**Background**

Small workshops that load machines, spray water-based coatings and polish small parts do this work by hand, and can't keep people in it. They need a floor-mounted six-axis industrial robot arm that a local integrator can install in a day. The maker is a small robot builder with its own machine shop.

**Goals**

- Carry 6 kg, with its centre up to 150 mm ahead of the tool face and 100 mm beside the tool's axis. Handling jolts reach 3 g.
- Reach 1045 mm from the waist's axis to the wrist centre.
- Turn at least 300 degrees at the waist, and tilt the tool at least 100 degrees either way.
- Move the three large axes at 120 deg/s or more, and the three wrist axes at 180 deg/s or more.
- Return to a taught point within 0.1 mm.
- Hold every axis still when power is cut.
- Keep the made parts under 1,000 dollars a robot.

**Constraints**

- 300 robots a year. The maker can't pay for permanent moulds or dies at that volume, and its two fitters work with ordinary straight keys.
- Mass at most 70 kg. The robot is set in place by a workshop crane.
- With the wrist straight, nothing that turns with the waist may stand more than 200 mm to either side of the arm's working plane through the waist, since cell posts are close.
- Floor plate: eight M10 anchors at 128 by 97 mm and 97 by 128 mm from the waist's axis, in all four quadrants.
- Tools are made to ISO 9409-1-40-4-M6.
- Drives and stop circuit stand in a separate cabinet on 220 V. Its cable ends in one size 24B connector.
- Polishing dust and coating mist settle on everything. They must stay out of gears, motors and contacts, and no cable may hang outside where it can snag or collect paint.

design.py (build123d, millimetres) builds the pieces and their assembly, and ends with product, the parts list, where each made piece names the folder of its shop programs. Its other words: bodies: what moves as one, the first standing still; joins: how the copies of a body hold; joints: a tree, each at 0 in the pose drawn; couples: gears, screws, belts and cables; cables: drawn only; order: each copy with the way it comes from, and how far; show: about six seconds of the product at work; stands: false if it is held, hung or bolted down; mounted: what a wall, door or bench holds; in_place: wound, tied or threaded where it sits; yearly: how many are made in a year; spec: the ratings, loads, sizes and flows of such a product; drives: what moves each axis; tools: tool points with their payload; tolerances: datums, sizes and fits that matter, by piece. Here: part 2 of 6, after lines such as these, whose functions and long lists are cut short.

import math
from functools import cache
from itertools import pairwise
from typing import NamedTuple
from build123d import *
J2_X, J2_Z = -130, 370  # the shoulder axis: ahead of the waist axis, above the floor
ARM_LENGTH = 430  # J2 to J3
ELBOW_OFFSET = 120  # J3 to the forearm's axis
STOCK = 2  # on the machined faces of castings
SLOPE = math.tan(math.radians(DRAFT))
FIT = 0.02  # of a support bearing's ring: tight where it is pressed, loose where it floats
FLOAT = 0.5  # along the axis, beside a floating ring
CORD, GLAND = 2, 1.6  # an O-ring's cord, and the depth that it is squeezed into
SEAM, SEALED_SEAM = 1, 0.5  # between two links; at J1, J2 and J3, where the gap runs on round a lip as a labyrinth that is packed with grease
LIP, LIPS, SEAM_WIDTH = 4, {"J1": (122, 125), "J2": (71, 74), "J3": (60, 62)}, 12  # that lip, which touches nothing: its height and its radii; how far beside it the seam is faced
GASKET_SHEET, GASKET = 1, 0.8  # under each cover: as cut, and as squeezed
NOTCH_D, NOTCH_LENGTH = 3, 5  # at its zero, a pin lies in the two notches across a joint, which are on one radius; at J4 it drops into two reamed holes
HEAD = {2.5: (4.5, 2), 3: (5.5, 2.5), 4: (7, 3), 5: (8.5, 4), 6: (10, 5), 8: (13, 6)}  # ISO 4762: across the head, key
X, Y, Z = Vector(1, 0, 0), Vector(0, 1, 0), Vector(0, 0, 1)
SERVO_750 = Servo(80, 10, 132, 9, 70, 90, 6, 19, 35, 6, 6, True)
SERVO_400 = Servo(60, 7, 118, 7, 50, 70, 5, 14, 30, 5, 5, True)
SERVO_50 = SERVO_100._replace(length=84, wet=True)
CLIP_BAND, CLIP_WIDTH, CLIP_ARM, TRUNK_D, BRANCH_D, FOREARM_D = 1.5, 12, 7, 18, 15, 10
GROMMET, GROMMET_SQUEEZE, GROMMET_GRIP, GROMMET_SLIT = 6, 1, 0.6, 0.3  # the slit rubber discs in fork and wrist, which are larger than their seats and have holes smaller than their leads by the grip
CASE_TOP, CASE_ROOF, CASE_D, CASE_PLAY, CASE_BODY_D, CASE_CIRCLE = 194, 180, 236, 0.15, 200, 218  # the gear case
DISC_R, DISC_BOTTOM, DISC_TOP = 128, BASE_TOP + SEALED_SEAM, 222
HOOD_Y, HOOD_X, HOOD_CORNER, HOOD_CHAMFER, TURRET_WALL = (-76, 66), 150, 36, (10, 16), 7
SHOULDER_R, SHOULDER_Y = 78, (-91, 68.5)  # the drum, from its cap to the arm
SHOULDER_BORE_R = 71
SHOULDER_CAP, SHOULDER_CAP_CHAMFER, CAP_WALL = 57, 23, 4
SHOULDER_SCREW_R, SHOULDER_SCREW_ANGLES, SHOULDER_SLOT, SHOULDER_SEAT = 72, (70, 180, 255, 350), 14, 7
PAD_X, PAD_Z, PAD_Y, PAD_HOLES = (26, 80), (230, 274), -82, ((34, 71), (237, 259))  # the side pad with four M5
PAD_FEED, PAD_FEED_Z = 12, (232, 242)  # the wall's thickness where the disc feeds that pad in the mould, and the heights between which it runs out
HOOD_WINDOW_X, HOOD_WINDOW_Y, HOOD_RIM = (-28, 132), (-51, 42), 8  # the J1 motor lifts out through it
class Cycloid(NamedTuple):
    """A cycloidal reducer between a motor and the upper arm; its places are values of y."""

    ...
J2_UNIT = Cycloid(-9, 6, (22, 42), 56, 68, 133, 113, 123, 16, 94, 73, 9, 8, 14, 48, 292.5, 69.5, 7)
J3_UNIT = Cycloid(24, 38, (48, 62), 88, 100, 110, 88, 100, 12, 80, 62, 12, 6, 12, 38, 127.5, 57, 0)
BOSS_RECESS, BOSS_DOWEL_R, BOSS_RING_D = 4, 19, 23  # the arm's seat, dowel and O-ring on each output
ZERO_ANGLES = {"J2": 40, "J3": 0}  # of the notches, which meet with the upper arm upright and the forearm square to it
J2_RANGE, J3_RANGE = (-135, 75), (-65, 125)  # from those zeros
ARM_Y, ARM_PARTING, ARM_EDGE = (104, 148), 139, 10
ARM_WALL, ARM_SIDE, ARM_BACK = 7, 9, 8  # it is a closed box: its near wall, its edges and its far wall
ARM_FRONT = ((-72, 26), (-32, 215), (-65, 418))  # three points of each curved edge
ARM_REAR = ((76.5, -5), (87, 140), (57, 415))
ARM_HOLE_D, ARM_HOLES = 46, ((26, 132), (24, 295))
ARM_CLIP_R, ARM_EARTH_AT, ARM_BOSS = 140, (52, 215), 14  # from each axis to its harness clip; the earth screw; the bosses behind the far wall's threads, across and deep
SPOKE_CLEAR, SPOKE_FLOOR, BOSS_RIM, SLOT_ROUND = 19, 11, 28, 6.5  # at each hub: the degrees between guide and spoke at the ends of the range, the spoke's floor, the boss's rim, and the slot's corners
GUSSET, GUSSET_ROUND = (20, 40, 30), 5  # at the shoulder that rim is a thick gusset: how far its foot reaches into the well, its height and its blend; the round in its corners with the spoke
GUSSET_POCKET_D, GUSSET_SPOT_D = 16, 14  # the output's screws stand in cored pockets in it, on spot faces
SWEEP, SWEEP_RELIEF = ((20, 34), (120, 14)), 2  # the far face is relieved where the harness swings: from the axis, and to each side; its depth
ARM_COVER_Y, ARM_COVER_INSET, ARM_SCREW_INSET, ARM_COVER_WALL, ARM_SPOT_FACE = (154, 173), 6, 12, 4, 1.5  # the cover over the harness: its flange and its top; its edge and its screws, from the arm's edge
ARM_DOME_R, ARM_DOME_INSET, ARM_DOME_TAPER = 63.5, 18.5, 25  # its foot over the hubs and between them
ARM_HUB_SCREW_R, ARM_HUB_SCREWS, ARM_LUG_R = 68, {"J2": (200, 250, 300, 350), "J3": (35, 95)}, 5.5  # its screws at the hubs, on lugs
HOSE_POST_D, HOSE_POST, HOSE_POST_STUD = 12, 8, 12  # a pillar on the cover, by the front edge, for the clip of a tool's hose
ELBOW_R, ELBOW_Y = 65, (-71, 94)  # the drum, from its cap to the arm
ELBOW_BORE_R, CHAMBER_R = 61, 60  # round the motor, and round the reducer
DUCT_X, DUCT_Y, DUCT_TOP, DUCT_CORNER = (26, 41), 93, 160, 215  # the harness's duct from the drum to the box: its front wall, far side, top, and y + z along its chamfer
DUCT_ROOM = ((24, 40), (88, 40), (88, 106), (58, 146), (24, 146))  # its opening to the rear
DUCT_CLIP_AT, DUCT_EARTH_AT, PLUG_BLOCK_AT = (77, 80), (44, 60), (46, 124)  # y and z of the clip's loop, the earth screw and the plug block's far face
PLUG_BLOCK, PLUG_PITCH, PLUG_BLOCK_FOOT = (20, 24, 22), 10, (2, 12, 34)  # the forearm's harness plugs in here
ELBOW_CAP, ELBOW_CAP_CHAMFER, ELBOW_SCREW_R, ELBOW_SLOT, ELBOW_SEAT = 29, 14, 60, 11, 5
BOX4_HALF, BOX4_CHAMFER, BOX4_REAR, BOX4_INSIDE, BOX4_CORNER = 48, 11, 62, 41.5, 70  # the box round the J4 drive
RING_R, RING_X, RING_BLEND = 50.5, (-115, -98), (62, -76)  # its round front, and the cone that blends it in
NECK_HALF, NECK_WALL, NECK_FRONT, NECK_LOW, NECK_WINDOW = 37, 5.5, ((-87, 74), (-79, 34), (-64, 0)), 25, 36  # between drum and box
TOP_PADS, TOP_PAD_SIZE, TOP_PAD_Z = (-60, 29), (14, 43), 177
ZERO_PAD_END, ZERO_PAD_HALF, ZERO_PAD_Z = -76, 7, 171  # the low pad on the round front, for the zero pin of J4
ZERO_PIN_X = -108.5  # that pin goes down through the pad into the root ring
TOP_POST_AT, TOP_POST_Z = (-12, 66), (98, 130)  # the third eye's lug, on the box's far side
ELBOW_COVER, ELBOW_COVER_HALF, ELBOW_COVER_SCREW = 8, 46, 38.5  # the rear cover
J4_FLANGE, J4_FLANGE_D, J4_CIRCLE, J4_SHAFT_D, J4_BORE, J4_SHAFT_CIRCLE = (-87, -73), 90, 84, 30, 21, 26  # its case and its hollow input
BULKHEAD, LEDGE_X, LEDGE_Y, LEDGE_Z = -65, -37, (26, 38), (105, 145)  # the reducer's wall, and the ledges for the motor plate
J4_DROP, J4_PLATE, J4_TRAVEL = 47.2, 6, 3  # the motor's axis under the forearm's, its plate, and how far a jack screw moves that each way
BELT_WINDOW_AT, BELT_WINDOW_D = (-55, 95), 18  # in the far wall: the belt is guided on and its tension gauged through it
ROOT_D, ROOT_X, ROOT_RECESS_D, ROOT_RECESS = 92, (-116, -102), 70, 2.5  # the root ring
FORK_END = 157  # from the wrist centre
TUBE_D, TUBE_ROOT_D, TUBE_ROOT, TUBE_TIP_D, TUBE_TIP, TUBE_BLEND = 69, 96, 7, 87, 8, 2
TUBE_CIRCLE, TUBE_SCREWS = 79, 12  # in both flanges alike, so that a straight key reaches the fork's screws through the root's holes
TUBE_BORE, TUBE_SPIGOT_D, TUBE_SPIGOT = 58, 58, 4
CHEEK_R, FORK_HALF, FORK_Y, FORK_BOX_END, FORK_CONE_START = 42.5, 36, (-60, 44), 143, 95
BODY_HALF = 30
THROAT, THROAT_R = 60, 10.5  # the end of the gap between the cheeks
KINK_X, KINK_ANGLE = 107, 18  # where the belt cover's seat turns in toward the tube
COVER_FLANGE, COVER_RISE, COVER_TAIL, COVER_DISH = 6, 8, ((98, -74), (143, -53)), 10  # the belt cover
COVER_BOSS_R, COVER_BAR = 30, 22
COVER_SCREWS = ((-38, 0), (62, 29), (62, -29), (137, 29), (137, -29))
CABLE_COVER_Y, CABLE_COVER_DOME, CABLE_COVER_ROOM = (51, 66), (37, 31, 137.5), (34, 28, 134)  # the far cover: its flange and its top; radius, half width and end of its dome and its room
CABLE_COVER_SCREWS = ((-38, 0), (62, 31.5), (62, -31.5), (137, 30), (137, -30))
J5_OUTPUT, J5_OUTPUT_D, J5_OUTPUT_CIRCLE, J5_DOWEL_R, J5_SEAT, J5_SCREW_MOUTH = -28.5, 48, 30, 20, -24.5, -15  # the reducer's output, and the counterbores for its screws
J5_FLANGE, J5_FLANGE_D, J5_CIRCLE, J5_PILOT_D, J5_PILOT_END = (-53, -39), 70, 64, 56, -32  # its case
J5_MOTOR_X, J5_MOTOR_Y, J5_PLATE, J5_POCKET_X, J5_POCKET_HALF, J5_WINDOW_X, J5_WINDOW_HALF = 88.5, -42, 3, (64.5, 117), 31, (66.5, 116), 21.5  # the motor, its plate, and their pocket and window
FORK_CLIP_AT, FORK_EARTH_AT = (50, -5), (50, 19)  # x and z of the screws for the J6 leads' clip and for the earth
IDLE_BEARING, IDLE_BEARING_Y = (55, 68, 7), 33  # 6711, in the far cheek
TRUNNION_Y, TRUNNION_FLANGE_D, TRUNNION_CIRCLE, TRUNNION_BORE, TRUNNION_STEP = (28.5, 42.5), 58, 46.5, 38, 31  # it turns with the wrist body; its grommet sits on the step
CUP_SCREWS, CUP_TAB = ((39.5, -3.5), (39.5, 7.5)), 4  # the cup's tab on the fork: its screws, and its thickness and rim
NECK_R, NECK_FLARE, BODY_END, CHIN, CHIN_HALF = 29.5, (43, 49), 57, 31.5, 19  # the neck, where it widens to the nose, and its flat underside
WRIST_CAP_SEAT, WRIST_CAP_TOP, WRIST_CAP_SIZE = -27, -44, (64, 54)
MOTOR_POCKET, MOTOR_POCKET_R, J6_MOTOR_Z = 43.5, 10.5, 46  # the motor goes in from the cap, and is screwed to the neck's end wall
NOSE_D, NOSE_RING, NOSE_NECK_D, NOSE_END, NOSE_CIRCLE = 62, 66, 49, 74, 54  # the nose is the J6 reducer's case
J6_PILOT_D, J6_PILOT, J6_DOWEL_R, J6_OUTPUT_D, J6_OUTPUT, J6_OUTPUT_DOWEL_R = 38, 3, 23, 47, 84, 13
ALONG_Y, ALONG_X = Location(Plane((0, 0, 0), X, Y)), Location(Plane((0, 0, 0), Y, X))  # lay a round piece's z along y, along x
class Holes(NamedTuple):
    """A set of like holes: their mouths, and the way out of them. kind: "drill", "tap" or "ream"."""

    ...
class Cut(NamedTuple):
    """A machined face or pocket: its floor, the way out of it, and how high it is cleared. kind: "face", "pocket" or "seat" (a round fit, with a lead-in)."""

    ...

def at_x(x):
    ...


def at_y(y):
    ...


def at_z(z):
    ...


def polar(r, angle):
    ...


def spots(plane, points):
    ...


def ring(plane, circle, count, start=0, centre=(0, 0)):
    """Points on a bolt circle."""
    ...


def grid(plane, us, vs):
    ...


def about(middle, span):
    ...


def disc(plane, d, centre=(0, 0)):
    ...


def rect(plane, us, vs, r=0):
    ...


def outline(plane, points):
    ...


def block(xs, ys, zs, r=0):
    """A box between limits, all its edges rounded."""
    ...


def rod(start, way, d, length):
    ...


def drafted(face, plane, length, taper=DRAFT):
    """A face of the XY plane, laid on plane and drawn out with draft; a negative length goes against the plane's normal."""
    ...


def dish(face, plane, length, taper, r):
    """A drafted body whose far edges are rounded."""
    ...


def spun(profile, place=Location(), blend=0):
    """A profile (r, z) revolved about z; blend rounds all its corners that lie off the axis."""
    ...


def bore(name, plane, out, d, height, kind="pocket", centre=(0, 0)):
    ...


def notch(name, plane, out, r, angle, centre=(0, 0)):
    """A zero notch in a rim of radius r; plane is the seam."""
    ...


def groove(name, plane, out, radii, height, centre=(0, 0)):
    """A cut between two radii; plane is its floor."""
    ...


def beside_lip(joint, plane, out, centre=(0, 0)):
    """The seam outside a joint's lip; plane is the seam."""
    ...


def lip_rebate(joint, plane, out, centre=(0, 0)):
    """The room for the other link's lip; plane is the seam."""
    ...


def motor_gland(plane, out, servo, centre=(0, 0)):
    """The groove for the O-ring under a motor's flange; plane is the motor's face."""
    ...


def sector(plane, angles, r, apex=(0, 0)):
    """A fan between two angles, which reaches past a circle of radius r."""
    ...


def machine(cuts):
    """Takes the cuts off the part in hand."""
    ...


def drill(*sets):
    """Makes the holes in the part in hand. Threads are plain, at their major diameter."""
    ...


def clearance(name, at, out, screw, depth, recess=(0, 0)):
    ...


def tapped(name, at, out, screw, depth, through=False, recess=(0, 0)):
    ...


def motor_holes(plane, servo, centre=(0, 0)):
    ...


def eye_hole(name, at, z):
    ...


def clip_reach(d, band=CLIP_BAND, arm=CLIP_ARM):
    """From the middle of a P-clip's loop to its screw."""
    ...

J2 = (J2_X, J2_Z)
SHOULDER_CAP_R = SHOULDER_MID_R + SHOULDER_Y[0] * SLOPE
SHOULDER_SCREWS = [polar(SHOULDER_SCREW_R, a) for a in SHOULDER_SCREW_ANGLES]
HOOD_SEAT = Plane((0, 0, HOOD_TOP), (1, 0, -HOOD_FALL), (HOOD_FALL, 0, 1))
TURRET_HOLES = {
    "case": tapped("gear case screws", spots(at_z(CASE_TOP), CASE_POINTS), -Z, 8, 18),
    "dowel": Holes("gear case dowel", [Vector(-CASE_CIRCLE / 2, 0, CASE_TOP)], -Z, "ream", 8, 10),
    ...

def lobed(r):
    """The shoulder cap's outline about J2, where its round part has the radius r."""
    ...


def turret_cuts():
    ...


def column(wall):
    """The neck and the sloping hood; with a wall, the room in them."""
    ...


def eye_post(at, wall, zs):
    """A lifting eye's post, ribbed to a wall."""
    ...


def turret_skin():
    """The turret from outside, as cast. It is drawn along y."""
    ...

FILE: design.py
@cache
def turret_room():
    """One core: the hood's room, its floor and top openings, the motor's room, the room round the reducer and the harness's window to it."""
    unit, on_axis = J2_UNIT, Pos(J2_X, 0, J2_Z) * ALONG_Y
    near, far = SHOULDER_Y[0] - STOCK, SHOULDER_Y[1] + STOCK
    with BuildPart() as p:
        add(column(TURRET_WALL))
        add(rod((J2_X, near, J2_Z), Y, 2 * SHOULDER_R, far - near), mode=Mode.SUBTRACT)
        wall, feed = HOOD_Y[0] + TURRET_WALL, HOOD_Y[0] + PAD_FEED
        extrude(outline(at_x(PAD_X[0]), [(wall, DISC_TOP), (feed, DISC_TOP), (feed, PAD_FEED_Z[0]), (wall, PAD_FEED_Z[1])]), PAD_X[1] - PAD_X[0], X, mode=Mode.SUBTRACT)
        with BuildSketch(at_z(DISC_BOTTOM - STOCK)):
            add(rect(Plane.XY, (-92, 116), (HOOD_Y[0] + 12, HOOD_Y[1] - 10), 16))
            Circle(CASE_D / 2 - 1.5, mode=Mode.INTERSECT)
        extrude(amount=DISC_TOP - DISC_BOTTOM + 10)
        extrude(rect(HOOD_SEAT.offset(2 * STOCK), HOOD_WINDOW_X, HOOD_WINDOW_Y, 10), HOOD_RIM + 4 * STOCK, -HOOD_SEAT.z_dir)
        with BuildPart():
            extrude(at_y(near).location * Pos(J2) * lobed(SHOULDER_BORE_R), unit.motor - STOCK - near, Y)
            add([spun([(0, near), (8, near), (8, near + 22), (0, near + 38)], Pos(J2_X + s.X, 0, J2_Z + s.Y) * ALONG_Y) for s in SHOULDER_SCREWS], mode=Mode.SUBTRACT)
        add(block((J2_X + 55, J2_X + 90), (HOOD_Y[0] + TURRET_WALL + 1, unit.motor - STOCK), (J2_Z - 50, J2_Z - 10), 3))  # where the J2 cable comes in
        pilot_r, seat_r = SERVO_750.pilot / 2 - 3, unit.pilot_d / 2 - 3
        add(spun([(0, unit.motor - 4), (pilot_r, unit.motor - 4), (pilot_r, unit.floor + STOCK), (seat_r, unit.floor + STOCK), (seat_r, unit.flange[0] + STOCK), (SHOULDER_BORE_R, unit.flange[0] + STOCK, 2), (SHOULDER_BORE_R, far), (0, far)], on_axis))
        add(block((J2_X + 40, J2_X + 88), (28, HOOD_Y[1] - TURRET_WALL + 2), (J2_Z - 66, J2_Z - 14), 4))
    return p.solid()


def make_turret():
    with BuildPart() as p:
        add(turret_skin())
        add(turret_room(), mode=Mode.SUBTRACT)
        machine(turret_cuts())
        drill(*TURRET_HOLES.values())
    return p.part


def cap_casting(shape, r, height, bevel, screws, slot):
    """A drum's cap as cast, and its room, open toward -z: a skirt, a wide chamfer and a flat face, with a boss behind each screw slot."""
    skirt, wall = height - bevel, CAP_WALL
    knee = skirt - wall * math.tan(math.pi / 8)
    with BuildPart() as skin:
        add(drafted(shape(r + STOCK * SLOPE), at_z(-STOCK), skirt + STOCK))
        add(drafted(shape(r - skirt * SLOPE), at_z(skirt), bevel, 45))
    with BuildPart() as room:
        add(drafted(shape(r - wall + STOCK * SLOPE), at_z(-STOCK), knee + STOCK))
        add(drafted(shape(r - wall - knee * SLOPE), at_z(knee), height - wall - knee, 45))
        add([Solid.make_cone(slot / 2 + wall - 0.5, slot / 2 + wall + 1, height + STOCK, Plane(s - Z * STOCK)) for s in screws], mode=Mode.SUBTRACT)
    return skin.solid(), room.solid()


def cover(skin, room, cuts, *holes):
    """A cast cover: its skin less its room, machined and drilled."""
    with BuildPart() as p:
        add(skin)
        add(room, mode=Mode.SUBTRACT)
        machine(cuts)
        drill(*holes)
    return p.part


def cap_cuts(shape, r, height, screws, slot, seat):
    slots = []
    for s in screws:
        with BuildSketch(at_z(seat)) as slot_sketch:
            SlotCenterPoint(tuple(s * 1.12)[:2], tuple(s)[:2], slot)
        slots.append(Cut("screw slot", slot_sketch.sketch.face(), Z, height))
    return [Cut("rim", shape(r + 1), -Z, STOCK, "face"), *slots]


SHOULDER_CAP_HOLES = clearance("screws", spots(at_z(SHOULDER_SEAT), SHOULDER_SCREWS), Z, 5, SHOULDER_SEAT)


def shoulder_cap_casting():
    return cap_casting(lobed, SHOULDER_CAP_R, SHOULDER_CAP, SHOULDER_CAP_CHAMFER, SHOULDER_SCREWS, SHOULDER_SLOT)


def shoulder_cap_cuts():
    return cap_cuts(lobed, SHOULDER_CAP_R, SHOULDER_CAP, SHOULDER_SCREWS, SHOULDER_SLOT, SHOULDER_SEAT)


def make_shoulder_cap():
    return cover(*shoulder_cap_casting(), shoulder_cap_cuts(), SHOULDER_CAP_HOLES)


# ================================================================ upper arm
class Hub(NamedTuple):
    """An end of the upper arm: a boss on the reducer's output, a spoke that carries it, and a rim. The slot between boss and rim is for the harness guide."""

    joint: str
    unit: Cycloid
    z: float
    r: float
    seam: float
    bevel: float  # its outer chamfer
    mouth: float  # the radius of the slot in the far face
    cover: float  # and of the cover
    swing: tuple  # how far the guide turns against the arm
    rim: tuple = (0, BOSS_RIM, 20)  # of its boss: how far the foot reaches into the well, the height, and the blend into the spoke

    @property
    def heading(self):
        """The middle of the spoke. In the middle of the range, the harness runs straight along it."""
        return (self.unit.guide + sum(self.swing) / 2 + 180) % 360

    @property
    def spoke(self):
        return about(self.heading, 360 - (self.swing[1] - self.swing[0]) - 2 * SPOKE_CLEAR)

    @property
    def well(self):
        """The radius of the room for the output's screws."""
        return (self.unit.output_circle + HEAD[self.unit.output_screw][0]) / 2 + 1

    @property
    def floor(self):
        """The face that they bear on."""
        return self.unit.output + self.unit.web

    @property
    def boss(self):
        return self.unit.output_d / 2 + 3

    @property
    def bore(self):
        """The rim's inner radius, as cast."""
        return self.r - ARM_WALL

    @property
    def centre(self):
        return (0, self.z)

    @property
    def place(self):
        return Pos(0, 0, self.z) * ALONG_Y


SHOULDER_HUB = Hub("J2", J2_UNIT, 0, SHOULDER_R, SHOULDER_Y[1] + SEALED_SEAM, 9, 67, 72.5, J2_RANGE, GUSSET)
ELBOW_HUB = Hub("J3", J3_UNIT, ARM_LENGTH, ELBOW_R, ELBOW_Y[1] + SEALED_SEAM, 3, CHAMBER_R, 64.5, (-J3_RANGE[1], -J3_RANGE[0]))
HUBS = (SHOULDER_HUB, ELBOW_HUB)


def arm_edge(points, inset):
    """The arc of the front or rear edge, moved toward the arm's middle."""
    arc = Edge.make_three_point_arc(*points)
    return Edge.make_three_point_arc(*[Vector(p) + (Vector(p) - arc.arc_center).normalized() * inset * (1 if points is ARM_FRONT else -1) for p in points])


def arm_outline(inset):
    front, rear = arm_edge(ARM_FRONT, inset), arm_edge(ARM_REAR, inset)
    return Face(Wire([rear, Edge.make_line(rear @ 1, front @ 1), front.reversed(), Edge.make_line(front @ 0, rear @ 0)]))


ARM_LUGS = {hub.joint: [polar(ARM_HUB_SCREW_R, a) + hub.centre for a in ARM_HUB_SCREWS[hub.joint]] for hub in HUBS}
ARM_COVER_POINTS = [*[arm_edge(edge, ARM_SCREW_INSET) @ t for edge in (ARM_FRONT, ARM_REAR) for t in (0.1, 0.3, 0.5, 0.7, 0.86)], *ARM_LUGS["J2"], *ARM_LUGS["J3"]]
HOSE_POST_AT = arm_edge(ARM_FRONT, ARM_SCREW_INSET) @ 0.64
ARM_CLIP_LOOPS = [polar(ARM_CLIP_R, hub.heading) + hub.centre for hub in HUBS]
ARM_CLIP_WAYS = [polar(1, SHOULDER_HUB.heading), -polar(1, ELBOW_HUB.heading)]
ARM_CLIP_POINTS = [at + Z.cross(heading) * clip_reach(BRANCH_D) for at, heading in zip(ARM_CLIP_LOOPS, ARM_CLIP_WAYS)]
ARM_SCREW_HOLES = {
    "cover": tapped("arm cover screws", spots(at_y(ARM_Y[1]), ARM_COVER_POINTS), Y, 4, 9),
    "post": tapped("hose post", spots(at_y(ARM_Y[1]), [HOSE_POST_AT]), Y, 4, 9),
    "clips": tapped("harness clips", spots(at_y(ARM_Y[1]), ARM_CLIP_POINTS), Y, 5, 8.5),
    "earth": tapped("earth screw", spots(at_y(ARM_Y[1]), [ARM_EARTH_AT]), Y, 5, 8.5),
}
ARM_BOSSES = [p for holes in ARM_SCREW_HOLES.values() for p in holes.at]
for (joint, unit, z, *_), spot in zip(HUBS, ((GUSSET_SPOT_D, STOCK), (0, 0))):
    ARM_SCREW_HOLES[joint] = clearance(f"{joint} output screws", ring(at_y(unit.output + unit.web + spot[1]), unit.output_circle, unit.output_screws, 0, (0, z)), Y, unit.output_screw, unit.web + spot[1], spot)
    ARM_SCREW_HOLES[f"{joint} plug"] = tapped(f"{joint} grease plug", [Vector(0, unit.output + unit.web, z)], Y, 8, unit.web, True)
    ARM_SCREW_HOLES[f"{joint} dowel"] = Holes(f"{joint} dowel", [Vector(-BOSS_DOWEL_R, unit.output, z)], -Y, "ream", 6, 8)


def elbow_slot(y):
    """The slot for the guide at J3, which has little room and is milled."""
    hub = ELBOW_HUB
    with BuildSketch(at_y(y)) as s:
        with Locations(hub.centre):
            Circle(hub.mouth)
            Circle(hub.boss, mode=Mode.SUBTRACT)
        add(sector(Plane.XY, hub.spoke, hub.r, hub.centre), mode=Mode.SUBTRACT)
        fillet(s.vertices(), SLOT_ROUND)
    return s.sketch.face()


def sweep_relief(hub):
    with BuildSketch(at_y(ARM_Y[1] - SWEEP_RELIEF)) as s:
        with Locations(Pos(hub.centre) * Rot(0, 0, hub.heading)):
            Polygon(*SWEEP[::-1], *[(r, -half) for r, half in SWEEP], align=None)
        fillet(s.vertices(), 11)
    return Cut(f"{hub.joint} relief for the harness", s.sketch.face(), Y, SWEEP_RELIEF)


def arm_cuts():
    with BuildSketch(at_y(ARM_Y[1])) as far:
        add(arm_outline(-1))
        for hub in HUBS:
            with Locations(hub.centre):
                Circle(max(hub.r + 2, ARM_HUB_SCREW_R + ARM_LUG_R + 1))
    cuts = [Cut("cover face", far.sketch.face(), Y, STOCK, "face")]
    for hub in HUBS:
        joint, unit, centre = hub.joint, hub.unit, hub.centre
        cuts += [
            bore(f"{joint} screw face", at_y(hub.floor), Y, 2 * (hub.well - hub.rim[0]), STOCK, "pocket", centre),
            sweep_relief(hub),
            groove(f"top of the {joint} lip", at_y(hub.seam - LIP), -Y, (hub.bore - 2, hub.bore - 2 + SEAM_WIDTH), STOCK, centre),
            beside_lip(joint, at_y(hub.seam), -Y, centre),
            notch(f"{joint} zero notch", at_y(hub.seam), -Y, hub.r, ZERO_ANGLES[joint], centre),
            bore(f"{joint} output seat", at_y(unit.output), -Y, unit.output_d, BOSS_RECESS, "seat", centre),
            bore(f"{joint} O-ring recess", at_y(unit.output + GLAND), -Y, BOSS_RING_D, GLAND, "pocket", centre),
        ]
    hub = ELBOW_HUB
    return cuts + [
        bore("bore of the J3 lip", at_y(hub.seam), -Y, 2 * LIPS["J3"][0], LIP, "pocket", hub.centre),
        Cut("near half of the J3 slot", elbow_slot(hub.floor + 2 * STOCK), -Y, hub.floor + 2 * STOCK - hub.seam),
        Cut("far half of the J3 slot", elbow_slot(hub.floor + STOCK), Y, ARM_Y[1] - hub.floor - STOCK),
    ]


@cache
def arm_skin():
    """The upper arm from outside, as cast. It is drawn along y."""
    near, far = ARM_Y[0], ARM_Y[1] + STOCK
    with BuildPart() as p:
        add([drafted(arm_outline(0), at_y(ARM_PARTING), ARM_PARTING - y) for y in (near, far)])
        fillet(p.edges().group_by(Axis.Y)[0].filter_by(lambda e: e.length > 300), ARM_EDGE)
        fillet(p.edges().group_by(Axis.Y)[-1].filter_by(lambda e: e.length > 300), 6)
        for hub in HUBS:
            z, r, seam, mouth = hub.z, hub.r, hub.seam, hub.seam - LIP - STOCK
            widest = r + (ARM_PARTING - seam) * SLOPE
            add(spun([(0, mouth), (r - (LIP + STOCK) * SLOPE, mouth), (widest, ARM_PARTING), (widest - 0.2, far - hub.bevel), (widest - hub.bevel, far), (0, far)], hub.place))
            blend = min(14, near - seam - 1)
            with BuildPart():  # the hub flows into the flat face
                foot = r + (near - seam) * SLOPE
                with BuildSketch(Plane((0, 0, z), X, Z)):
                    with BuildLine():
                        RadiusArc((foot - 1, near - blend), (foot + blend, near + 0.5), blend * 1.25)
                        Polyline((foot + blend, near + 0.5), (foot + blend, near + 9), (foot - 1, near + 9), (foot - 1, near - blend))
                    make_face()
                revolve(axis=Axis((0, 0, z), Y))
                add(drafted(arm_outline(2), at_y(near + 9), blend + 10, 22), mode=Mode.INTERSECT)
        for at in ARM_LUGS["J3"]:
            with BuildSketch(mode=Mode.PRIVATE) as lug:
                SlotCenterToCenter(2 * ARM_LUG_R, 2 * ARM_LUG_R)
            turn = math.degrees(math.atan2(at.Y - ARM_LENGTH, at.X))
            add([drafted(Pos(at) * Rot(0, 0, turn) * Pos(-ARM_LUG_R, 0) * lug.face(), at_y(ARM_PARTING), ARM_PARTING - y) for y in (ARM_Y[1] - ARM_BOSS, far)])
    return p.solid()


def beside_hollow(hub):
    """All round a hub but the hollow of its spoke, which lies one wall inside the flanks."""
    apex = polar(ARM_WALL / math.sin(math.radians(hub.spoke[1] - hub.heading)), hub.heading) + Vector(hub.centre)
    return sector(Plane.XY, (hub.spoke[1], hub.spoke[0] + 360), hub.r, apex)


@cache
def arm_hollow():
    """The inside of the box, which runs on into both spokes. Its core stands in the two round holes."""
    near, far = ARM_Y[0] + ARM_WALL, ARM_Y[1] - ARM_BACK
    with BuildPart() as p:
        with BuildSketch(at_y(near)) as plan:
            add(arm_outline(ARM_SIDE))
            for hub in HUBS:
                add(beside_hollow(hub), mode=Mode.SUBTRACT)
                add(disc(Plane.XY, 2 * (hub.well + 1 + ARM_WALL), hub.centre), mode=Mode.SUBTRACT)
            fillet(plan.vertices(), 4)
        extrude(amount=far - near, dir=Y)
        fillet(p.edges().filter_by(Axis.Y, reverse=True), 2.5)
        hub = SHOULDER_HUB
        with BuildSketch(at_y(hub.floor)) as cell:
            Circle(hub.bore)
            Circle(hub.well + 1.5 + ARM_WALL, mode=Mode.SUBTRACT)
            add(beside_hollow(hub), mode=Mode.SUBTRACT)
            fillet(cell.vertices(), 5)
        extrude(amount=near + 3 - hub.floor, dir=Y)
        add([rod(at, -Y, ARM_BOSS, ARM_BOSS) for at in ARM_BOSSES], mode=Mode.SUBTRACT)
        add([rod((x, ARM_Y[0], z), Y, ARM_HOLE_D, ARM_WALL) for x, z in ARM_HOLES])
    return p.solid()

@cache
def hub_room(hub):
    """A hub's core: the slot, and the room for the screws and the guide's tongue."""
    mouth, far, face, floor = hub.seam - LIP - STOCK, ARM_Y[1] + STOCK, hub.unit.output - BOSS_RECESS, hub.floor + STOCK
    boss, well, milled = hub.boss + 0.5, hub.well + 0.2, hub is ELBOW_HUB
    foot, rim, blend = hub.rim
    with BuildPart() as p:
        add(spun([(0, mouth), (hub.bore, mouth), (hub.bore, ARM_Y[0]), (min(hub.bore, hub.mouth), far), (0, far)], hub.place))
        with BuildPart(mode=Mode.SUBTRACT) as metal:  # the boss, with a rim that rises to the spoke and leads the load into it
            add(spun([(0, face + STOCK), (boss - 7, face + STOCK), (boss - 7, face), (boss, face), (boss, face + 8), (well + 3.5, floor + rim), (well - foot, floor + rim), (well - foot, floor), (0, floor)], hub.place))
            if foot:  # the gusset's rounds into the spoke, and its pockets
                with BuildSketch(at_y(hub.floor - SPOKE_FLOOR)):
                    add(sector(Plane.XY, hub.spoke, hub.r))
                    Circle(well + 1, mode=Mode.SUBTRACT)
                extrude(amount=SPOKE_FLOOR + STOCK + rim, dir=Y)
                fillet([metal.edges().sort_by_distance(at)[0] for at in spots(at_y(floor + rim / 2), [polar(boss, angle) for angle in hub.spoke])], GUSSET_ROUND)
                screw_r, pitch = hub.unit.output_circle / 2, 360 / hub.unit.output_screws
                with BuildSketch(at_y(floor)):
                    with PolarLocations(screw_r, hub.unit.output_screws):
                        Circle(GUSSET_POCKET_D / 2)
                    Rectangle(screw_r, GUSSET_POCKET_D, pitch * round(hub.heading / pitch), (Align.MIN, Align.CENTER))  # the deepest one opens into the well
                extrude(amount=rim, dir=Y, mode=Mode.SUBTRACT)
            along, tip = X.rotate(Axis.Y, -hub.heading), hub.well * math.cos(math.radians(hub.spoke[1] - hub.heading))
            with BuildSketch(Plane((0, 0, hub.z), along, along.cross(Y))) as ramp:
                knee = (tip - 3, floor + BOSS_RIM / 2)
                Polygon((-hub.r, floor), (tip - hub.well, floor), knee, (tip + 6, floor + rim + 1), (-hub.r, floor + rim + 1), align=None)
                fillet(ramp.vertices().sort_by_distance((*knee, 0))[0], blend)
            extrude(amount=hub.r, both=True, mode=Mode.SUBTRACT)
        with BuildSketch(at_y(far)) as spoke:
            add(sector(Plane.XY, about(hub.heading, hub.spoke[1] - hub.spoke[0] + 5 * milled), hub.r, hub.centre))
            with Locations(hub.centre):
                Circle(hub.well + 1, mode=Mode.SUBTRACT)
            fillet(spoke.vertices().sort_by_distance((*hub.centre, 0))[:2], 4)
        extrude(amount=far - hub.floor + SPOKE_FLOOR, mode=Mode.SUBTRACT)
        if not milled:
            add([rod((at.X, far, at.Y), -Y, 2 * ARM_LUG_R, ARM_BOSS + STOCK) for at in ARM_LUGS[hub.joint]], mode=Mode.SUBTRACT)
    return p.solid()


def make_upper_arm():
    with BuildPart() as p:
        add(arm_skin())
        for room in (arm_hollow(), *map(hub_room, HUBS)):
            add(room, mode=Mode.SUBTRACT)
        machine(arm_cuts())
        drill(*ARM_SCREW_HOLES.values())
    return p.part


ARM_COVER_SEAT = ARM_Y[1] + GASKET
ARM_COVER_HOLES = {
    name: clearance(name, spots(at_y(ARM_COVER_Y[0]), points), Y, 4, ARM_COVER_Y[0] - ARM_COVER_SEAT, (d, ARM_SPOT_FACE))
    for name, points, d in (("screws", ARM_COVER_POINTS, 8), ("hose post", [HOSE_POST_AT], HOSE_POST_D + 0.5))
}


def arm_cover_outline():
    with BuildSketch() as s:
        add(arm_outline(ARM_COVER_INSET))
        for hub in HUBS:
            with Locations(hub.centre):
                Circle(hub.cover)
        with Locations(ARM_LUGS["J3"]):
            Circle(ARM_LUG_R)
        fillet(s.vertices(), 4)
    return s.sketch.face()


def arm_dome_band(inset):
    with BuildSketch() as s:
        add(arm_outline(inset))
        fillet(s.vertices(), 20)
    return s.sketch.face()


def arm_dome(foot, wall):
    """The cover's dome from the level foot up; with a wall, the room in it."""
    flange, top, taper = ARM_COVER_Y[0], ARM_COVER_Y[1] - wall, math.radians(ARM_DOME_TAPER)
    r, knee = ARM_DOME_R - wall, flange - wall * math.tan(math.pi / 8)
    skirt = [(r + (knee - foot) * 2 * SLOPE, foot)] if wall else []
    with BuildPart() as p:
        add(dish(arm_dome_band(ARM_DOME_INSET + (foot - flange) * math.tan(taper) + wall / math.cos(taper)), at_y(foot), foot - top, ARM_DOME_TAPER, 7 - wall))
        add([spun([(0, foot), *skirt, (r, knee), (r - top + knee, top), (0, top)], hub.place) for hub in HUBS])
    return p.solid()


@cache
def arm_cover_casting():
    """A long tray over the harness, open toward -y."""
    rim = ARM_COVER_SEAT - STOCK
    with BuildPart() as p:
        add(drafted(arm_cover_outline(), at_y(rim), rim - ARM_COVER_Y[0]))
        add(arm_dome(ARM_COVER_Y[0], 0))
    return p.solid(), arm_dome(rim, ARM_COVER_WALL)


def arm_cover_cuts():
    return [Cut("rim", at_y(ARM_COVER_SEAT).location * arm_cover_outline(), -Y, STOCK, "face")]


def make_arm_cover():
    return cover(*arm_cover_casting(), arm_cover_cuts(), *ARM_COVER_HOLES.values())


# ================================================================ elbow housing, its cap and its cover
J4 = (0, ELBOW_OFFSET)
J4_MOTOR = (0, ELBOW_OFFSET - J4_DROP)
ELBOW_MID_R = ELBOW_R + ELBOW_Y[1] * SLOPE
ELBOW_CAP_R = ELBOW_R - 1
ELBOW_SCREWS = [polar(ELBOW_SCREW_R, a) for a in (0, 90, 180, 270)]
LEDGE_POINTS = [(y, z) for y in about(0, sum(LEDGE_Y)) for z in (LEDGE_Z[0] + 7, LEDGE_Z[1] - 7)]
ELBOW_COVER_POINTS = [*[(y * ELBOW_COVER_SCREW, ELBOW_OFFSET + z * ELBOW_COVER_SCREW) for y, z in ((1, 1), (-1, 1), (-1, -1))], (38, 33.5), (84, 123)]
DUCT_FLOOR = at_x(DUCT_X[1])
PLUG_BLOCK_POINTS = [(PLUG_BLOCK_AT[0] + PLUG_BLOCK_FOOT[1] / 2, z) for z in about(PLUG_BLOCK_AT[1], PLUG_BLOCK_FOOT[2] - 8)]
BOX4_TOP = ELBOW_OFFSET + BOX4_HALF + 0.8
ELBOW_HOLES = {
    "J3 reducer": tapped("J3 reducer screws", ring(at_y(J3_UNIT.flange[0]), J3_UNIT.circle, J3_UNIT.screws, J3_UNIT.guide + J3_UNIT.start), Y, 5, 18.5),
    "clip": tapped("harness clip", spots(DUCT_FLOOR, [(DUCT_CLIP_AT[0] - clip_reach(BRANCH_D), DUCT_CLIP_AT[1])]), X, 5, 8.5),
    "earth": tapped("earth screw", spots(DUCT_FLOOR, [DUCT_EARTH_AT]), X, 5, 8.5),
    "plugs": tapped("plug block screws", spots(DUCT_FLOOR, PLUG_BLOCK_POINTS), X, 4, 8.5),
    "jack": tapped("jack screw", [Vector(LEDGE_X + J4_PLATE / 2, 0, BOX4_TOP)], Z, 5, BOX4_TOP - ELBOW_OFFSET - BOX4_INSIDE, True),
    "J3 motor": tapped("J3 motor screws", motor_holes(at_y(J3_UNIT.motor), SERVO_400), -Y, 5, 8.2),
    "vent": tapped("J3 grease outlet", [Vector(-J3_UNIT.vent, J3_UNIT.motor, 0)], -Y, 8, J3_UNIT.floor - J3_UNIT.motor, True),
    "cap": tapped("elbow cap screws", spots(at_y(ELBOW_Y[0]), ELBOW_SCREWS), -Y, 4, 9),
    "J4 reducer": tapped("J4 reducer screws", ring(at_x(J4_FLANGE[1]), J4_CIRCLE, 12, 15, J4), -X, 3, 9.5),
    "ledges": tapped("J4 motor plate screws", spots(at_x(LEDGE_X), LEDGE_POINTS), X, 5, 9),
    "cover": tapped("elbow cover screws", spots(at_x(BOX4_REAR), ELBOW_COVER_POINTS), X, 4, 10),
    "pads": tapped("top pads", grid(at_z(TOP_PAD_Z), TOP_PADS, about(0, 26)), Z, 5, 7),
    "zero": Holes("J4 zero pin", [Vector(ZERO_PIN_X, 0, ZERO_PAD_Z)], Z, "ream", NOTCH_D, ZERO_PAD_Z - ELBOW_OFFSET - ROOT_D / 2, True),
    "eye": eye_hole("lifting eye", TOP_POST_AT, TOP_POST_Z[1]),
}


def octagon(half, corner, crown=0):
    """The elbow box's section about the forearm's axis; corner is y + z along a chamfer."""
    side = [(corner - half, half), (half, corner - half), (half, half - corner), (corner - half, -half)]
    return [(y, ELBOW_OFFSET + z) for y, z in [*[(0, half + crown)] * bool(crown), *side, *[(0, -half - crown)] * bool(crown), *[(-y, z) for y, z in side[::-1]]]]


def duct_opening(x, grow=0):
    with BuildSketch(at_x(x)) as s:
        Polygon(*DUCT_ROOM, align=None)
        fillet(s.vertices(), 6.5)
        if grow:
            offset(amount=grow)
    return s.sketch.face()


def elbow_cuts():
    unit = J3_UNIT
    return [
        bore("arm seam", at_y(ELBOW_Y[1]), Y, 2 * ELBOW_R + 2, STOCK, "face"),
        lip_rebate("J3", at_y(ELBOW_Y[1]), Y),
        notch("J3 zero notch", at_y(ELBOW_Y[1]), Y, ELBOW_R, ZERO_ANGLES["J3"]),
        bore("belt window", at_y(BOX4_INSIDE - 8), Y, BELT_WINDOW_D, BOX4_HALF - BOX4_INSIDE + 8, centre=BELT_WINDOW_AT),
        bore("J3 flange face", at_y(unit.flange[0]), Y, 2 * CHAMBER_R, ELBOW_Y[1] - unit.flange[0]),
        bore("J3 reducer seat", at_y(unit.floor), Y, unit.pilot_d, unit.flange[0] - unit.floor, "seat"),
        bore("cap face", at_y(ELBOW_Y[0]), -Y, 2 * ELBOW_R + 3, STOCK, "face"),
        bore("J3 motor face", at_y(unit.motor), -Y, 90, STOCK),
        bore("J3 motor seat", at_y(unit.floor), -Y, SERVO_400.pilot, unit.floor - unit.motor, "seat"),
        motor_gland(at_y(unit.motor), -Y, SERVO_400),
        bore("forearm seam", at_x(RING_X[0]), -X, 2 * RING_R + 4, STOCK, "face", J4),
        bore("root ring bore", at_x(ROOT_X[1] + 2), -X, ROOT_D + SEAM, ROOT_X[1] + 2 - RING_X[0], "pocket", J4),
        bore("J4 reducer seat", at_x(J4_FLANGE[1]), -X, J4_FLANGE_D, J4_FLANGE[1] - ROOT_X[1] - 2, "seat", J4),
        Cut("cover face", rect(at_x(BOX4_REAR), (-BOX4_HALF - 12, DUCT_Y + 12), (NECK_LOW - 0.5, TOP_PAD_Z + 10), 11), X, STOCK),
        Cut("duct floor", duct_opening(DUCT_X[1]), X, STOCK),
        *[Cut("motor plate ledge", rect(at_x(LEDGE_X), (side * 20, side * 41), (LEDGE_Z[0] - 9, LEDGE_Z[1] + 9), 10.4), X, STOCK) for side in (1, -1)],
    ]


@cache
def elbow_skin():
    """The elbow housing from outside, as cast. It is drawn along y."""
    rear, on_axis = BOX4_REAR + STOCK, Pos(0, 0, ELBOW_OFFSET) * ALONG_X
    with BuildPart() as p:
        with BuildSketch(at_x(RING_X[1])) as section:
            Polygon(*octagon(BOX4_HALF, 2 * BOX4_HALF - BOX4_CHAMFER, 0.8), align=None)
            fillet([v for v in section.vertices() if abs(v.X) > 1], 5)
        extrude(amount=rear - RING_X[1])
        add(spun([(0, RING_X[1]), (RING_R - 1.5, RING_X[1]), RING_BLEND, (RING_BLEND[0], rear), (0, rear)], on_axis), mode=Mode.INTERSECT)
        add(spun([(0, RING_X[0] - STOCK), (RING_R, RING_X[0] - STOCK), (RING_R, RING_X[1]), (RING_R - 4, RING_X[1] + 5), (0, RING_X[1] + 5)], on_axis))
        add([drafted(disc(Plane.XY, 2 * ELBOW_MID_R), Plane.XZ, length) for length in (STOCK - ELBOW_Y[0], -STOCK - ELBOW_Y[1])])
        with BuildPart() as neck:
            side = outline(Plane.XY, [*NECK_FRONT, (30, 0), (30, NECK_LOW), (rear + 5, NECK_LOW), (rear + 5, NECK_FRONT[0][1] + 4), (NECK_FRONT[0][0], NECK_FRONT[0][1] + 4)])
            add([drafted(side, Plane.XZ, way * NECK_HALF) for way in (1, -1)])
            for way in (1, -1):
                edge = Vector(NECK_FRONT[0][0], way * (NECK_HALF - BOX4_CHAMFER), NECK_FRONT[0][1])
                rake = Vector(NECK_FRONT[1][0] - NECK_FRONT[0][0], 0, NECK_FRONT[1][1] - NECK_FRONT[0][1])
                split(bisect_by=Plane(edge, z_dir=rake.cross(Vector(1, way * 0.8, 0)) * way), keep=Keep.TOP)
            split(bisect_by=at_x(rear), keep=Keep.BOTTOM)
        with BuildPart():  # the cable duct
            side = outline(Plane.XY, [(0, ELBOW_R - 5), (DUCT_X[0], ELBOW_R + 20), (DUCT_X[0], DUCT_TOP), (rear + 5, DUCT_TOP), (rear + 5, NECK_LOW), (30, NECK_LOW)])
            add(drafted(side, Plane.XZ, -DUCT_Y))
            split(bisect_by=Plane((0, 0, DUCT_CORNER), z_dir=Y + Z), keep=Keep.BOTTOM)
            split(bisect_by=at_x(rear), keep=Keep.BOTTOM)
        with BuildPart():
            foot = ELBOW_OFFSET + BOX4_HALF - 2
            pad = outline(Plane.XY, [(RING_X[0] - 5, foot), (ZERO_PAD_END + 4, foot), (ZERO_PAD_END, ZERO_PAD_Z), (RING_X[0] - 5, ZERO_PAD_Z)])
            add([drafted(pad, Plane.XZ, way * ZERO_PAD_HALF) for way in (1, -1)])
            split(bisect_by=at_x(RING_X[0] - STOCK), keep=Keep.TOP)
        for x in TOP_PADS:
            half, foot = TOP_PAD_SIZE[0] / 2, ELBOW_OFFSET + BOX4_HALF
            pad = outline(Plane.XY, [(x - half - 5, foot - 2), (x + half + 5, foot - 2), (x + half, foot + 3.5), (x + half, TOP_PAD_Z + 0.25), (x - half, TOP_PAD_Z + 0.25), (x - half, foot + 3.5)])
            add([drafted(pad, Plane.XZ, way * TOP_PAD_SIZE[1] / 2) for way in (1, -1)])
        add(eye_post(TOP_POST_AT, BOX4_HALF - 3, TOP_POST_Z))
    return p.solid()


@cache
def elbow_room():
    """One core: the box, the neck, the duct and the drum, with their four openings."""
    unit, rear = J3_UNIT, BOX4_REAR + STOCK
    near, far = ELBOW_Y[0] - STOCK, ELBOW_Y[1] + STOCK
    with BuildPart() as p:
        with BuildSketch(at_x(BULKHEAD)) as section:
            Polygon(*octagon(BOX4_INSIDE, BOX4_CORNER), align=None)
            add(rect(Plane.XY, about(0, 2 * (NECK_HALF - NECK_WALL)), (NECK_WINDOW, ELBOW_OFFSET), 5))
        extrude(amount=rear - BULKHEAD)
        for side in (1, -1):  # the ledges for the motor plate
            add(block((BULKHEAD - 2, LEDGE_X - 3), (side * LEDGE_Y[0], side * BOX4_HALF), LEDGE_Z), mode=Mode.SUBTRACT)
            extrude(rect(at_x(LEDGE_X - 4), (side * LEDGE_Y[0], side * LEDGE_Y[1]), LEDGE_Z, 6), 4 + STOCK, X, mode=Mode.SUBTRACT)
        add(block((30, BOX4_REAR - 6), (NECK_WALL - NECK_HALF + 0.5, unit.motor - 4), (10, NECK_WINDOW + 6), 3))  # where the J3 leads go down to their motor
        extrude(duct_opening(DUCT_X[1] + STOCK, 0.5), rear - DUCT_X[1] - STOCK, X)
        add(block((12, DUCT_X[1] + 8), about(DUCT_CLIP_AT[0], 20), (DUCT_ROOM[0][1] + 1, 66), 4))  # where the harness leaves the drum
        add(block(about(DUCT_X[1] + STOCK, 18), (unit.flange[0] + STOCK, DUCT_CLIP_AT[0] + 10), about(DUCT_X[1] + STOCK, 18), 2))  # leaves no thin wall between the two
        seat_r = J4_FLANGE_D / 2 - 3
        add(spun([(0, RING_X[0] - STOCK), (seat_r, RING_X[0] - STOCK), (seat_r, J4_FLANGE[1] - STOCK), (28, J4_FLANGE[1] - STOCK), (28, BULKHEAD), (0, BULKHEAD)], Pos(0, 0, ELBOW_OFFSET) * ALONG_X))
        with BuildPart():
            pilot_r, seat_r, face = SERVO_400.pilot / 2 - 3, unit.pilot_d / 2 - 3, unit.motor - STOCK
            add(spun([(0, near), (ELBOW_BORE_R - 1.5, near), (ELBOW_BORE_R, face), (pilot_r, face), (pilot_r, unit.floor + STOCK), (seat_r, unit.floor + STOCK), (seat_r, unit.flange[0] + STOCK), (CHAMBER_R - STOCK, unit.flange[0] + STOCK), (CHAMBER_R - STOCK, far), (0, far)], ALONG_Y))
            add([spun([(0, near), (6, near), (6, near + 18), (0, near + 30)], Pos(s.X, 0, s.Y) * ALONG_Y) for s in ELBOW_SCREWS], mode=Mode.SUBTRACT)
    return p.solid()


def make_elbow_housing():
    with BuildPart() as p:
        add(elbow_skin())
        add(elbow_room(), mode=Mode.SUBTRACT)
        machine(elbow_cuts())
        drill(*ELBOW_HOLES.values())
    return p.part


def circle(r):
    return disc(Plane.XY, 2 * r)


ELBOW_CAP_HOLES = clearance("screws", spots(at_z(ELBOW_SEAT), ELBOW_SCREWS), Z, 4, ELBOW_SEAT)


def elbow_cap_casting():
    return cap_casting(circle, ELBOW_CAP_R, ELBOW_CAP, ELBOW_CAP_CHAMFER, ELBOW_SCREWS, ELBOW_SLOT)


def elbow_cap_cuts():
    return cap_cuts(circle, ELBOW_CAP_R, ELBOW_CAP, ELBOW_SCREWS, ELBOW_SLOT, ELBOW_SEAT)


def make_elbow_cap():
    return cover(*elbow_cap_casting(), elbow_cap_cuts(), ELBOW_CAP_HOLES)


ELBOW_COVER_HOLES = clearance("screws", spots(at_z(ELBOW_COVER), ELBOW_COVER_POINTS), Z, 4, ELBOW_COVER, (7.5, 4.5))


def elbow_cover_outline(inside=False):
    """The outline of the cover, or of its room: the box and the neck on the near side, the duct on the far one."""
    half, corner, neck, low = (BOX4_INSIDE, BOX4_CORNER - 1, NECK_HALF - NECK_WALL, DUCT_ROOM[0][1]) if inside else (ELBOW_COVER_HALF, 85, NECK_HALF - 1.5, NECK_LOW + 2.5)
    far, top = DUCT_Y - 1, DUCT_TOP - 2
    duct = DUCT_ROOM[1:4] if inside else [(far, low), (far, DUCT_CORNER - 1 - far), (DUCT_CORNER - 1 - top, top)]
    near = [*octagon(half, corner)[:3], (neck, ELBOW_OFFSET + neck - corner), (neck, low)]
    with BuildSketch() as s:
        Polygon(*[(-y, z) for y, z in near], *duct, (ELBOW_OFFSET + corner - duct[-1][1], duct[-1][1]), near[0], align=None)
        fillet(s.vertices(), 5)
    return s.sketch.face()


def elbow_cover_casting():
    """A shallow tray, open toward -z, over the J4 motor's end and the duct."""
    with BuildPart() as p:
        add(drafted(elbow_cover_outline(), at_z(-STOCK), ELBOW_COVER + STOCK, 2))
        fillet(p.edges().group_by(Axis.Z)[-1], 1.2)
    return p.solid(), dish(elbow_cover_outline(True), at_z(-STOCK), ELBOW_COVER + STOCK - 3.5, 4, 2.5)


def elbow_cover_cuts():
    return [Cut("rim", rect(Plane.XY, (-ELBOW_COVER_HALF - 1, DUCT_Y), (NECK_LOW, BOX4_TOP)), -Z, STOCK, "face")]


def make_elbow_cover():
    return cover(*elbow_cover_casting(), elbow_cover_cuts(), ELBOW_COVER_HOLES)


# ================================================================ wrist fork and its covers
KINK = Plane((KINK_X, FORK_Y[0], 0), polar(1, KINK_ANGLE), polar(1, KINK_ANGLE - 90))  # the sloped part of the belt cover's seat, facing out
KINK_POINTS = [KINK.origin + KINK.x_dir * ((x - KINK_X) / KINK.x_dir.X) + Z * z for x, z in COVER_SCREWS[3:]]
J5_MOTOR = (J5_MOTOR_X, 0)
J5_PLATE_POINTS = [(x, z) for x in about(J5_MOTOR_X + 1, 24) for z in about(0, 52)]
FORK_GROMMET_X = FORK_END - TUBE_SPIGOT - GROMMET + GROMMET_SQUEEZE  # the tube's spigot presses it on the floor of its seat
FORK_HOLES = {
    "reducer": tapped("J5 reducer screws", ring(at_y(J5_FLANGE[1]), J5_CIRCLE, 8, 22.5), -Y, 3, 8, True),
    "plate": tapped("J5 motor plate screws", spots(at_y(J5_MOTOR_Y), J5_PLATE_POINTS), -Y, 3, 8, True),
    "near": tapped("belt cover screws", spots(at_y(FORK_Y[0]), COVER_SCREWS[:3]), -Y, 3, 7),
    "tail": tapped("belt cover tail screws", KINK_POINTS, KINK.z_dir, 3, 7),
    "far": tapped("cable cover screws", spots(at_y(FORK_Y[1]), CABLE_COVER_SCREWS), Y, 3, 7.5),
    "clip": tapped("cable clip", spots(at_y(FORK_Y[1]), [FORK_CLIP_AT]), Y, 3, 7.5),
    "cup": tapped("coil cup screws", spots(at_y(FORK_Y[1]), CUP_SCREWS), Y, 3, 7.5),
    "earth": tapped("earth screw", spots(at_y(FORK_Y[1]), [FORK_EARTH_AT]), Y, 5, 8.3),
    "tube": tapped("tube screws", ring(at_x(FORK_END), TUBE_CIRCLE, TUBE_SCREWS, 15), X, 4, 9.5),
    "dowel": Holes("tube dowel", ring(at_x(FORK_END), TUBE_CIRCLE, 1), X, "ream", 4, 6),
}


def keyhole(r, half, end, blend=10, corner=4):
    """A round about the wrist centre, with a bar to the rear."""
    with BuildSketch() as s:
        Circle(r)
        add(rect(Plane.XY, (0, end), (-half, half)))
        fillet([v for v in s.vertices() if 0 < v.X < r and abs(v.Y) > 1], blend)
        fillet(s.vertices().group_by(Axis.X)[-1], corner)
    return s.sketch.face()


def fork_cuts():
    slot = BODY_HALF + SEAM
    return [
        Cut("belt cover face", at_y(FORK_Y[0]).location * keyhole(CHEEK_R + 1, FORK_HALF + 2, KINK_X + 10), -Y, STOCK, "face"),
        bore("J5 flange recess", at_y(J5_FLANGE[1]), -Y, J5_FLANGE_D + 0.4, J5_FLANGE[1] - FORK_Y[0]),
        bore("J5 reducer seat", at_y(-slot + STOCK), -Y, J5_PILOT_D, -slot + STOCK - J5_FLANGE[1], "seat"),
        Cut("motor plate pocket", rect(at_y(J5_MOTOR_Y), J5_POCKET_X, about(0, 2 * J5_POCKET_HALF), 4.5), -Y, J5_MOTOR_Y - FORK_Y[0]),
        Cut("belt cover slope", rect(KINK, (-12, 42), about(0, 2 * FORK_HALF + 6), 1), KINK.z_dir, 6, "face"),
        Cut("cable cover face", at_y(FORK_Y[1]).location * keyhole(CHEEK_R + 1, FORK_HALF + 2, FORK_BOX_END + 4), Y, STOCK, "face"),
        bore("idle bearing seat", at_y(IDLE_BEARING_Y - FLOAT), Y, IDLE_BEARING[1] + FIT, FORK_Y[1] - IDLE_BEARING_Y + FLOAT, "seat"),
        bore("trunnion bore", at_y(slot - STOCK), Y, IDLE_BEARING[1] - 4, IDLE_BEARING_Y - FLOAT - slot + STOCK),
        bore("J5 zero notch", at_y(slot - STOCK), Y, NOTCH_D, FORK_Y[1] - slot + STOCK, centre=(0, -CHEEK_R)),
        bore("tube face", at_x(FORK_END), X, TUBE_TIP_D + 2, STOCK, "face"),
        bore("tube seat", at_x(FORK_GROMMET_X), X, TUBE_SPIGOT_D, FORK_END - FORK_GROMMET_X, "seat"),
        Cut("gap between the cheeks", rect(at_z(-CHEEK_R - 1), (-CHEEK_R - 14, THROAT), (-slot, slot), THROAT_R), Z, 2 * CHEEK_R + 2),
    ]


@cache
def fork_skin():
    """The fork from outside, as cast, its gap still full. It is drawn along z."""
    near, far, r = FORK_Y[0] - STOCK, FORK_Y[1] + STOCK, TUBE_TIP_D / 2
    with BuildPart() as p:
        with BuildSketch(at_y(far)):
            add(keyhole(CHEEK_R, FORK_HALF, FORK_BOX_END + 20))
            add(outline(Plane.XY, [(FORK_BOX_END + 2, 0), (FORK_BOX_END, 50), (200, 50), (200, -50), (FORK_BOX_END, -50)]), mode=Mode.SUBTRACT)
        extrude(amount=far - near)
        split(bisect_by=KINK.offset(STOCK), keep=Keep.BOTTOM)
        add(spun([(0, FORK_CONE_START), (FORK_HALF - 1, FORK_CONE_START), (r, FORK_BOX_END + 6), (r, FORK_END + STOCK), (0, FORK_END + STOCK)], ALONG_X))
    return p.solid()


@cache
def fork_room():
    """One core: the gap, the bores in both cheeks, the belt's channel, and the motor's room."""
    near, far, slot = FORK_Y[0] - STOCK, FORK_Y[1] + STOCK, BODY_HALF + SEAM - STOCK
    with BuildPart() as p:
        extrude(rect(at_z(-CHEEK_R - 8), (-CHEEK_R - 14, THROAT - STOCK), (-slot, slot), THROAT_R), 2 * CHEEK_R + 16, Z)
        seat_r, way_r, idle_r = J5_FLANGE_D / 2 - 3, J5_PILOT_D / 2 - 3, IDLE_BEARING[1] / 2 - 4
        add(spun([(0, near), (seat_r, near), (seat_r, J5_FLANGE[1] - STOCK), (way_r, J5_FLANGE[1] - STOCK), (way_r, 0), (idle_r, 0), (idle_r, far), (0, far)], ALONG_Y))
        add(block((J5_WINDOW_X[0] - 0.5, FORK_BOX_END - 5), (-34, 35), about(0, 2 * FORK_HALF - 12), 4))
        extrude(rect(at_y(near), J5_WINDOW_X, about(0, 2 * J5_WINDOW_HALF), 5), 40, Y)
        extrude(rect(at_y(far), (J5_WINDOW_X[0], CABLE_COVER_ROOM[2] - 1), about(0, 2 * CABLE_COVER_ROOM[1] - 1), 8), 20, -Y)
        extrude(rect(at_y(near), (0, J5_MOTOR_X), (-16, 16)), 6, Y)
        add(rod(X * (FORK_BOX_END - 10), X, TUBE_SPIGOT_D - 6, FORK_END + STOCK - FORK_BOX_END + 10))
    return p.solid()


def make_wrist_fork():
    with BuildPart() as p:
        add(fork_skin())
        add(fork_room(), mode=Mode.SUBTRACT)
        machine(fork_cuts())
        drill(*FORK_HOLES.values())
    return p.part


TAIL = Plane((*COVER_TAIL[0], 0), z_dir=(COVER_TAIL[1][1] - COVER_TAIL[0][1], COVER_TAIL[0][0] - COVER_TAIL[1][0], 0))  # the belt cover's sloped end
BELT_COVER_PARTING = -45
BELT_COVER_HOLES = {
    "flat": clearance("screws", spots(at_y(FORK_Y[0] - COVER_FLANGE), COVER_SCREWS[:3]), -Y, 3, COVER_FLANGE, (6, 3)),
    "tail": clearance("tail screws", [p + KINK.z_dir * 7 for p in KINK_POINTS], KINK.z_dir, 3, 7, (6, 4)),
}

CABLE_COVER_HOLES = clearance("screws", spots(at_y(CABLE_COVER_Y[0] + 10), CABLE_COVER_SCREWS), Y, 3, CABLE_COVER_Y[0] + 10 - FORK_Y[1], (6, 11))


@cache
def belt_cover_skin():
    """The near cover from outside, solid down to its parting."""
    top = FORK_Y[0] - COVER_FLANGE
    with BuildPart() as p:
        add(drafted(keyhole(CHEEK_R + 0.4, FORK_HALF, FORK_BOX_END), at_y(BELT_COVER_PARTING), BELT_COVER_PARTING - top))
        add(dish(keyhole(COVER_BOSS_R, COVER_BAR, KINK_X + 25, 4, 10), at_y(top), COVER_RISE, 40, 4))
        fillet(p.faces().filter_by_position(Axis.Y, top - 0.01, top + 0.01)[0].inner_wires()[0].edges(), 3)
        split(bisect_by=TAIL, keep=Keep.BOTTOM)
    return p.solid()


def belt_cover_under(stock):
    """All that lies under the cover's kinked seat, and the dish for the belt."""
    seat, slope = FORK_Y[0] - GASKET + stock, KINK.offset(GASKET - stock)
    with BuildPart() as p:
        add(block((-CHEEK_R - 12, FORK_BOX_END + 12), (seat, BELT_COVER_PARTING + 12), about(0, 2 * CHEEK_R + 24)))
        split(bisect_by=slope, keep=Keep.BOTTOM)
        add(dish(keyhole(COVER_BOSS_R - 2, COVER_BAR - 1, KINK_X, 4, 10), at_y(FORK_Y[0] + STOCK), COVER_DISH + STOCK, 30, 2))
    return p.solid()


def make_belt_cover():
    with BuildPart() as p:
        add(belt_cover_skin())
        add(belt_cover_under(0), mode=Mode.SUBTRACT)
        drill(*BELT_COVER_HOLES.values())
    return p.part


def cable_cover_casting():
    """The far cover, domed over the coil of the J6 leads and the J5 motor's end."""
    seat, (flange, top) = FORK_Y[1] + GASKET - STOCK, CABLE_COVER_Y
    with BuildPart() as p:
        add(drafted(keyhole(CHEEK_R, FORK_HALF - 0.5, FORK_BOX_END), at_y(seat), seat - flange, 2))
        add(dish(keyhole(*CABLE_COVER_DOME, 4, 12), at_y(flange), flange - top, 15, 6))
    return p.solid(), dish(keyhole(*CABLE_COVER_ROOM, 4, 10), at_y(seat), seat - top + 3.5, 8, 5)


def cable_cover_cuts():
    return [Cut("rim", at_y(FORK_Y[1] + GASKET).location * keyhole(CHEEK_R + 1, FORK_HALF + 1, FORK_BOX_END + 1), -Y, STOCK, "face")]


def make_cable_cover():
    return cover(*cable_cover_casting(), cable_cover_cuts(), CABLE_COVER_HOLES)


# ================================================================ wrist body and its cap
J6_SEAT = BODY_END - J6_PILOT - GLAND  # an O-ring lies between this floor and the reducer's pilot
WRIST_CAP_POINTS = [(x, y) for x in about(0, WRIST_CAP_SIZE[0] - 11) for y in about(0, 30)]
BODY_HOLES = {
    "output": clearance("J5 output screws", ring(at_y(J5_SCREW_MOUTH), J5_OUTPUT_CIRCLE, 8, 22.5), Y, 4, J5_SCREW_MOUTH - J5_OUTPUT, (7.5, J5_SCREW_MOUTH - J5_SEAT)),
    "output dowel": Holes("J5 output dowel", [Vector(0, J5_OUTPUT, J5_DOWEL_R)], -Y, "ream", 4, -MOTOR_POCKET / 2 - J5_OUTPUT, True),
    "trunnion": tapped("trunnion screws", ring(at_y(TRUNNION_Y[0]), TRUNNION_CIRCLE, 4, 45), Y, 3, 9, True),
    "motor": tapped("J6 motor screws", motor_holes(at_z(J6_MOTOR_Z), SERVO_50), -Z, 3, BODY_END - J6_MOTOR_Z, True),
    "nose": tapped("nose screws", ring(at_z(BODY_END), NOSE_CIRCLE, 12), Z, 2.5, 6.5),
    "nose dowel": Holes("nose dowel", ring(at_z(BODY_END), 2 * J6_DOWEL_R, 1, 15), Z, "ream", 3, 5),
    "cap": tapped("wrist cap screws", spots(at_z(WRIST_CAP_SEAT), WRIST_CAP_POINTS), -Z, 3, 7),
}


def motor_pocket(z, less=0):
    return rect(at_z(z), about(0, MOTOR_POCKET - less), about(0, MOTOR_POCKET - less), MOTOR_POCKET_R)
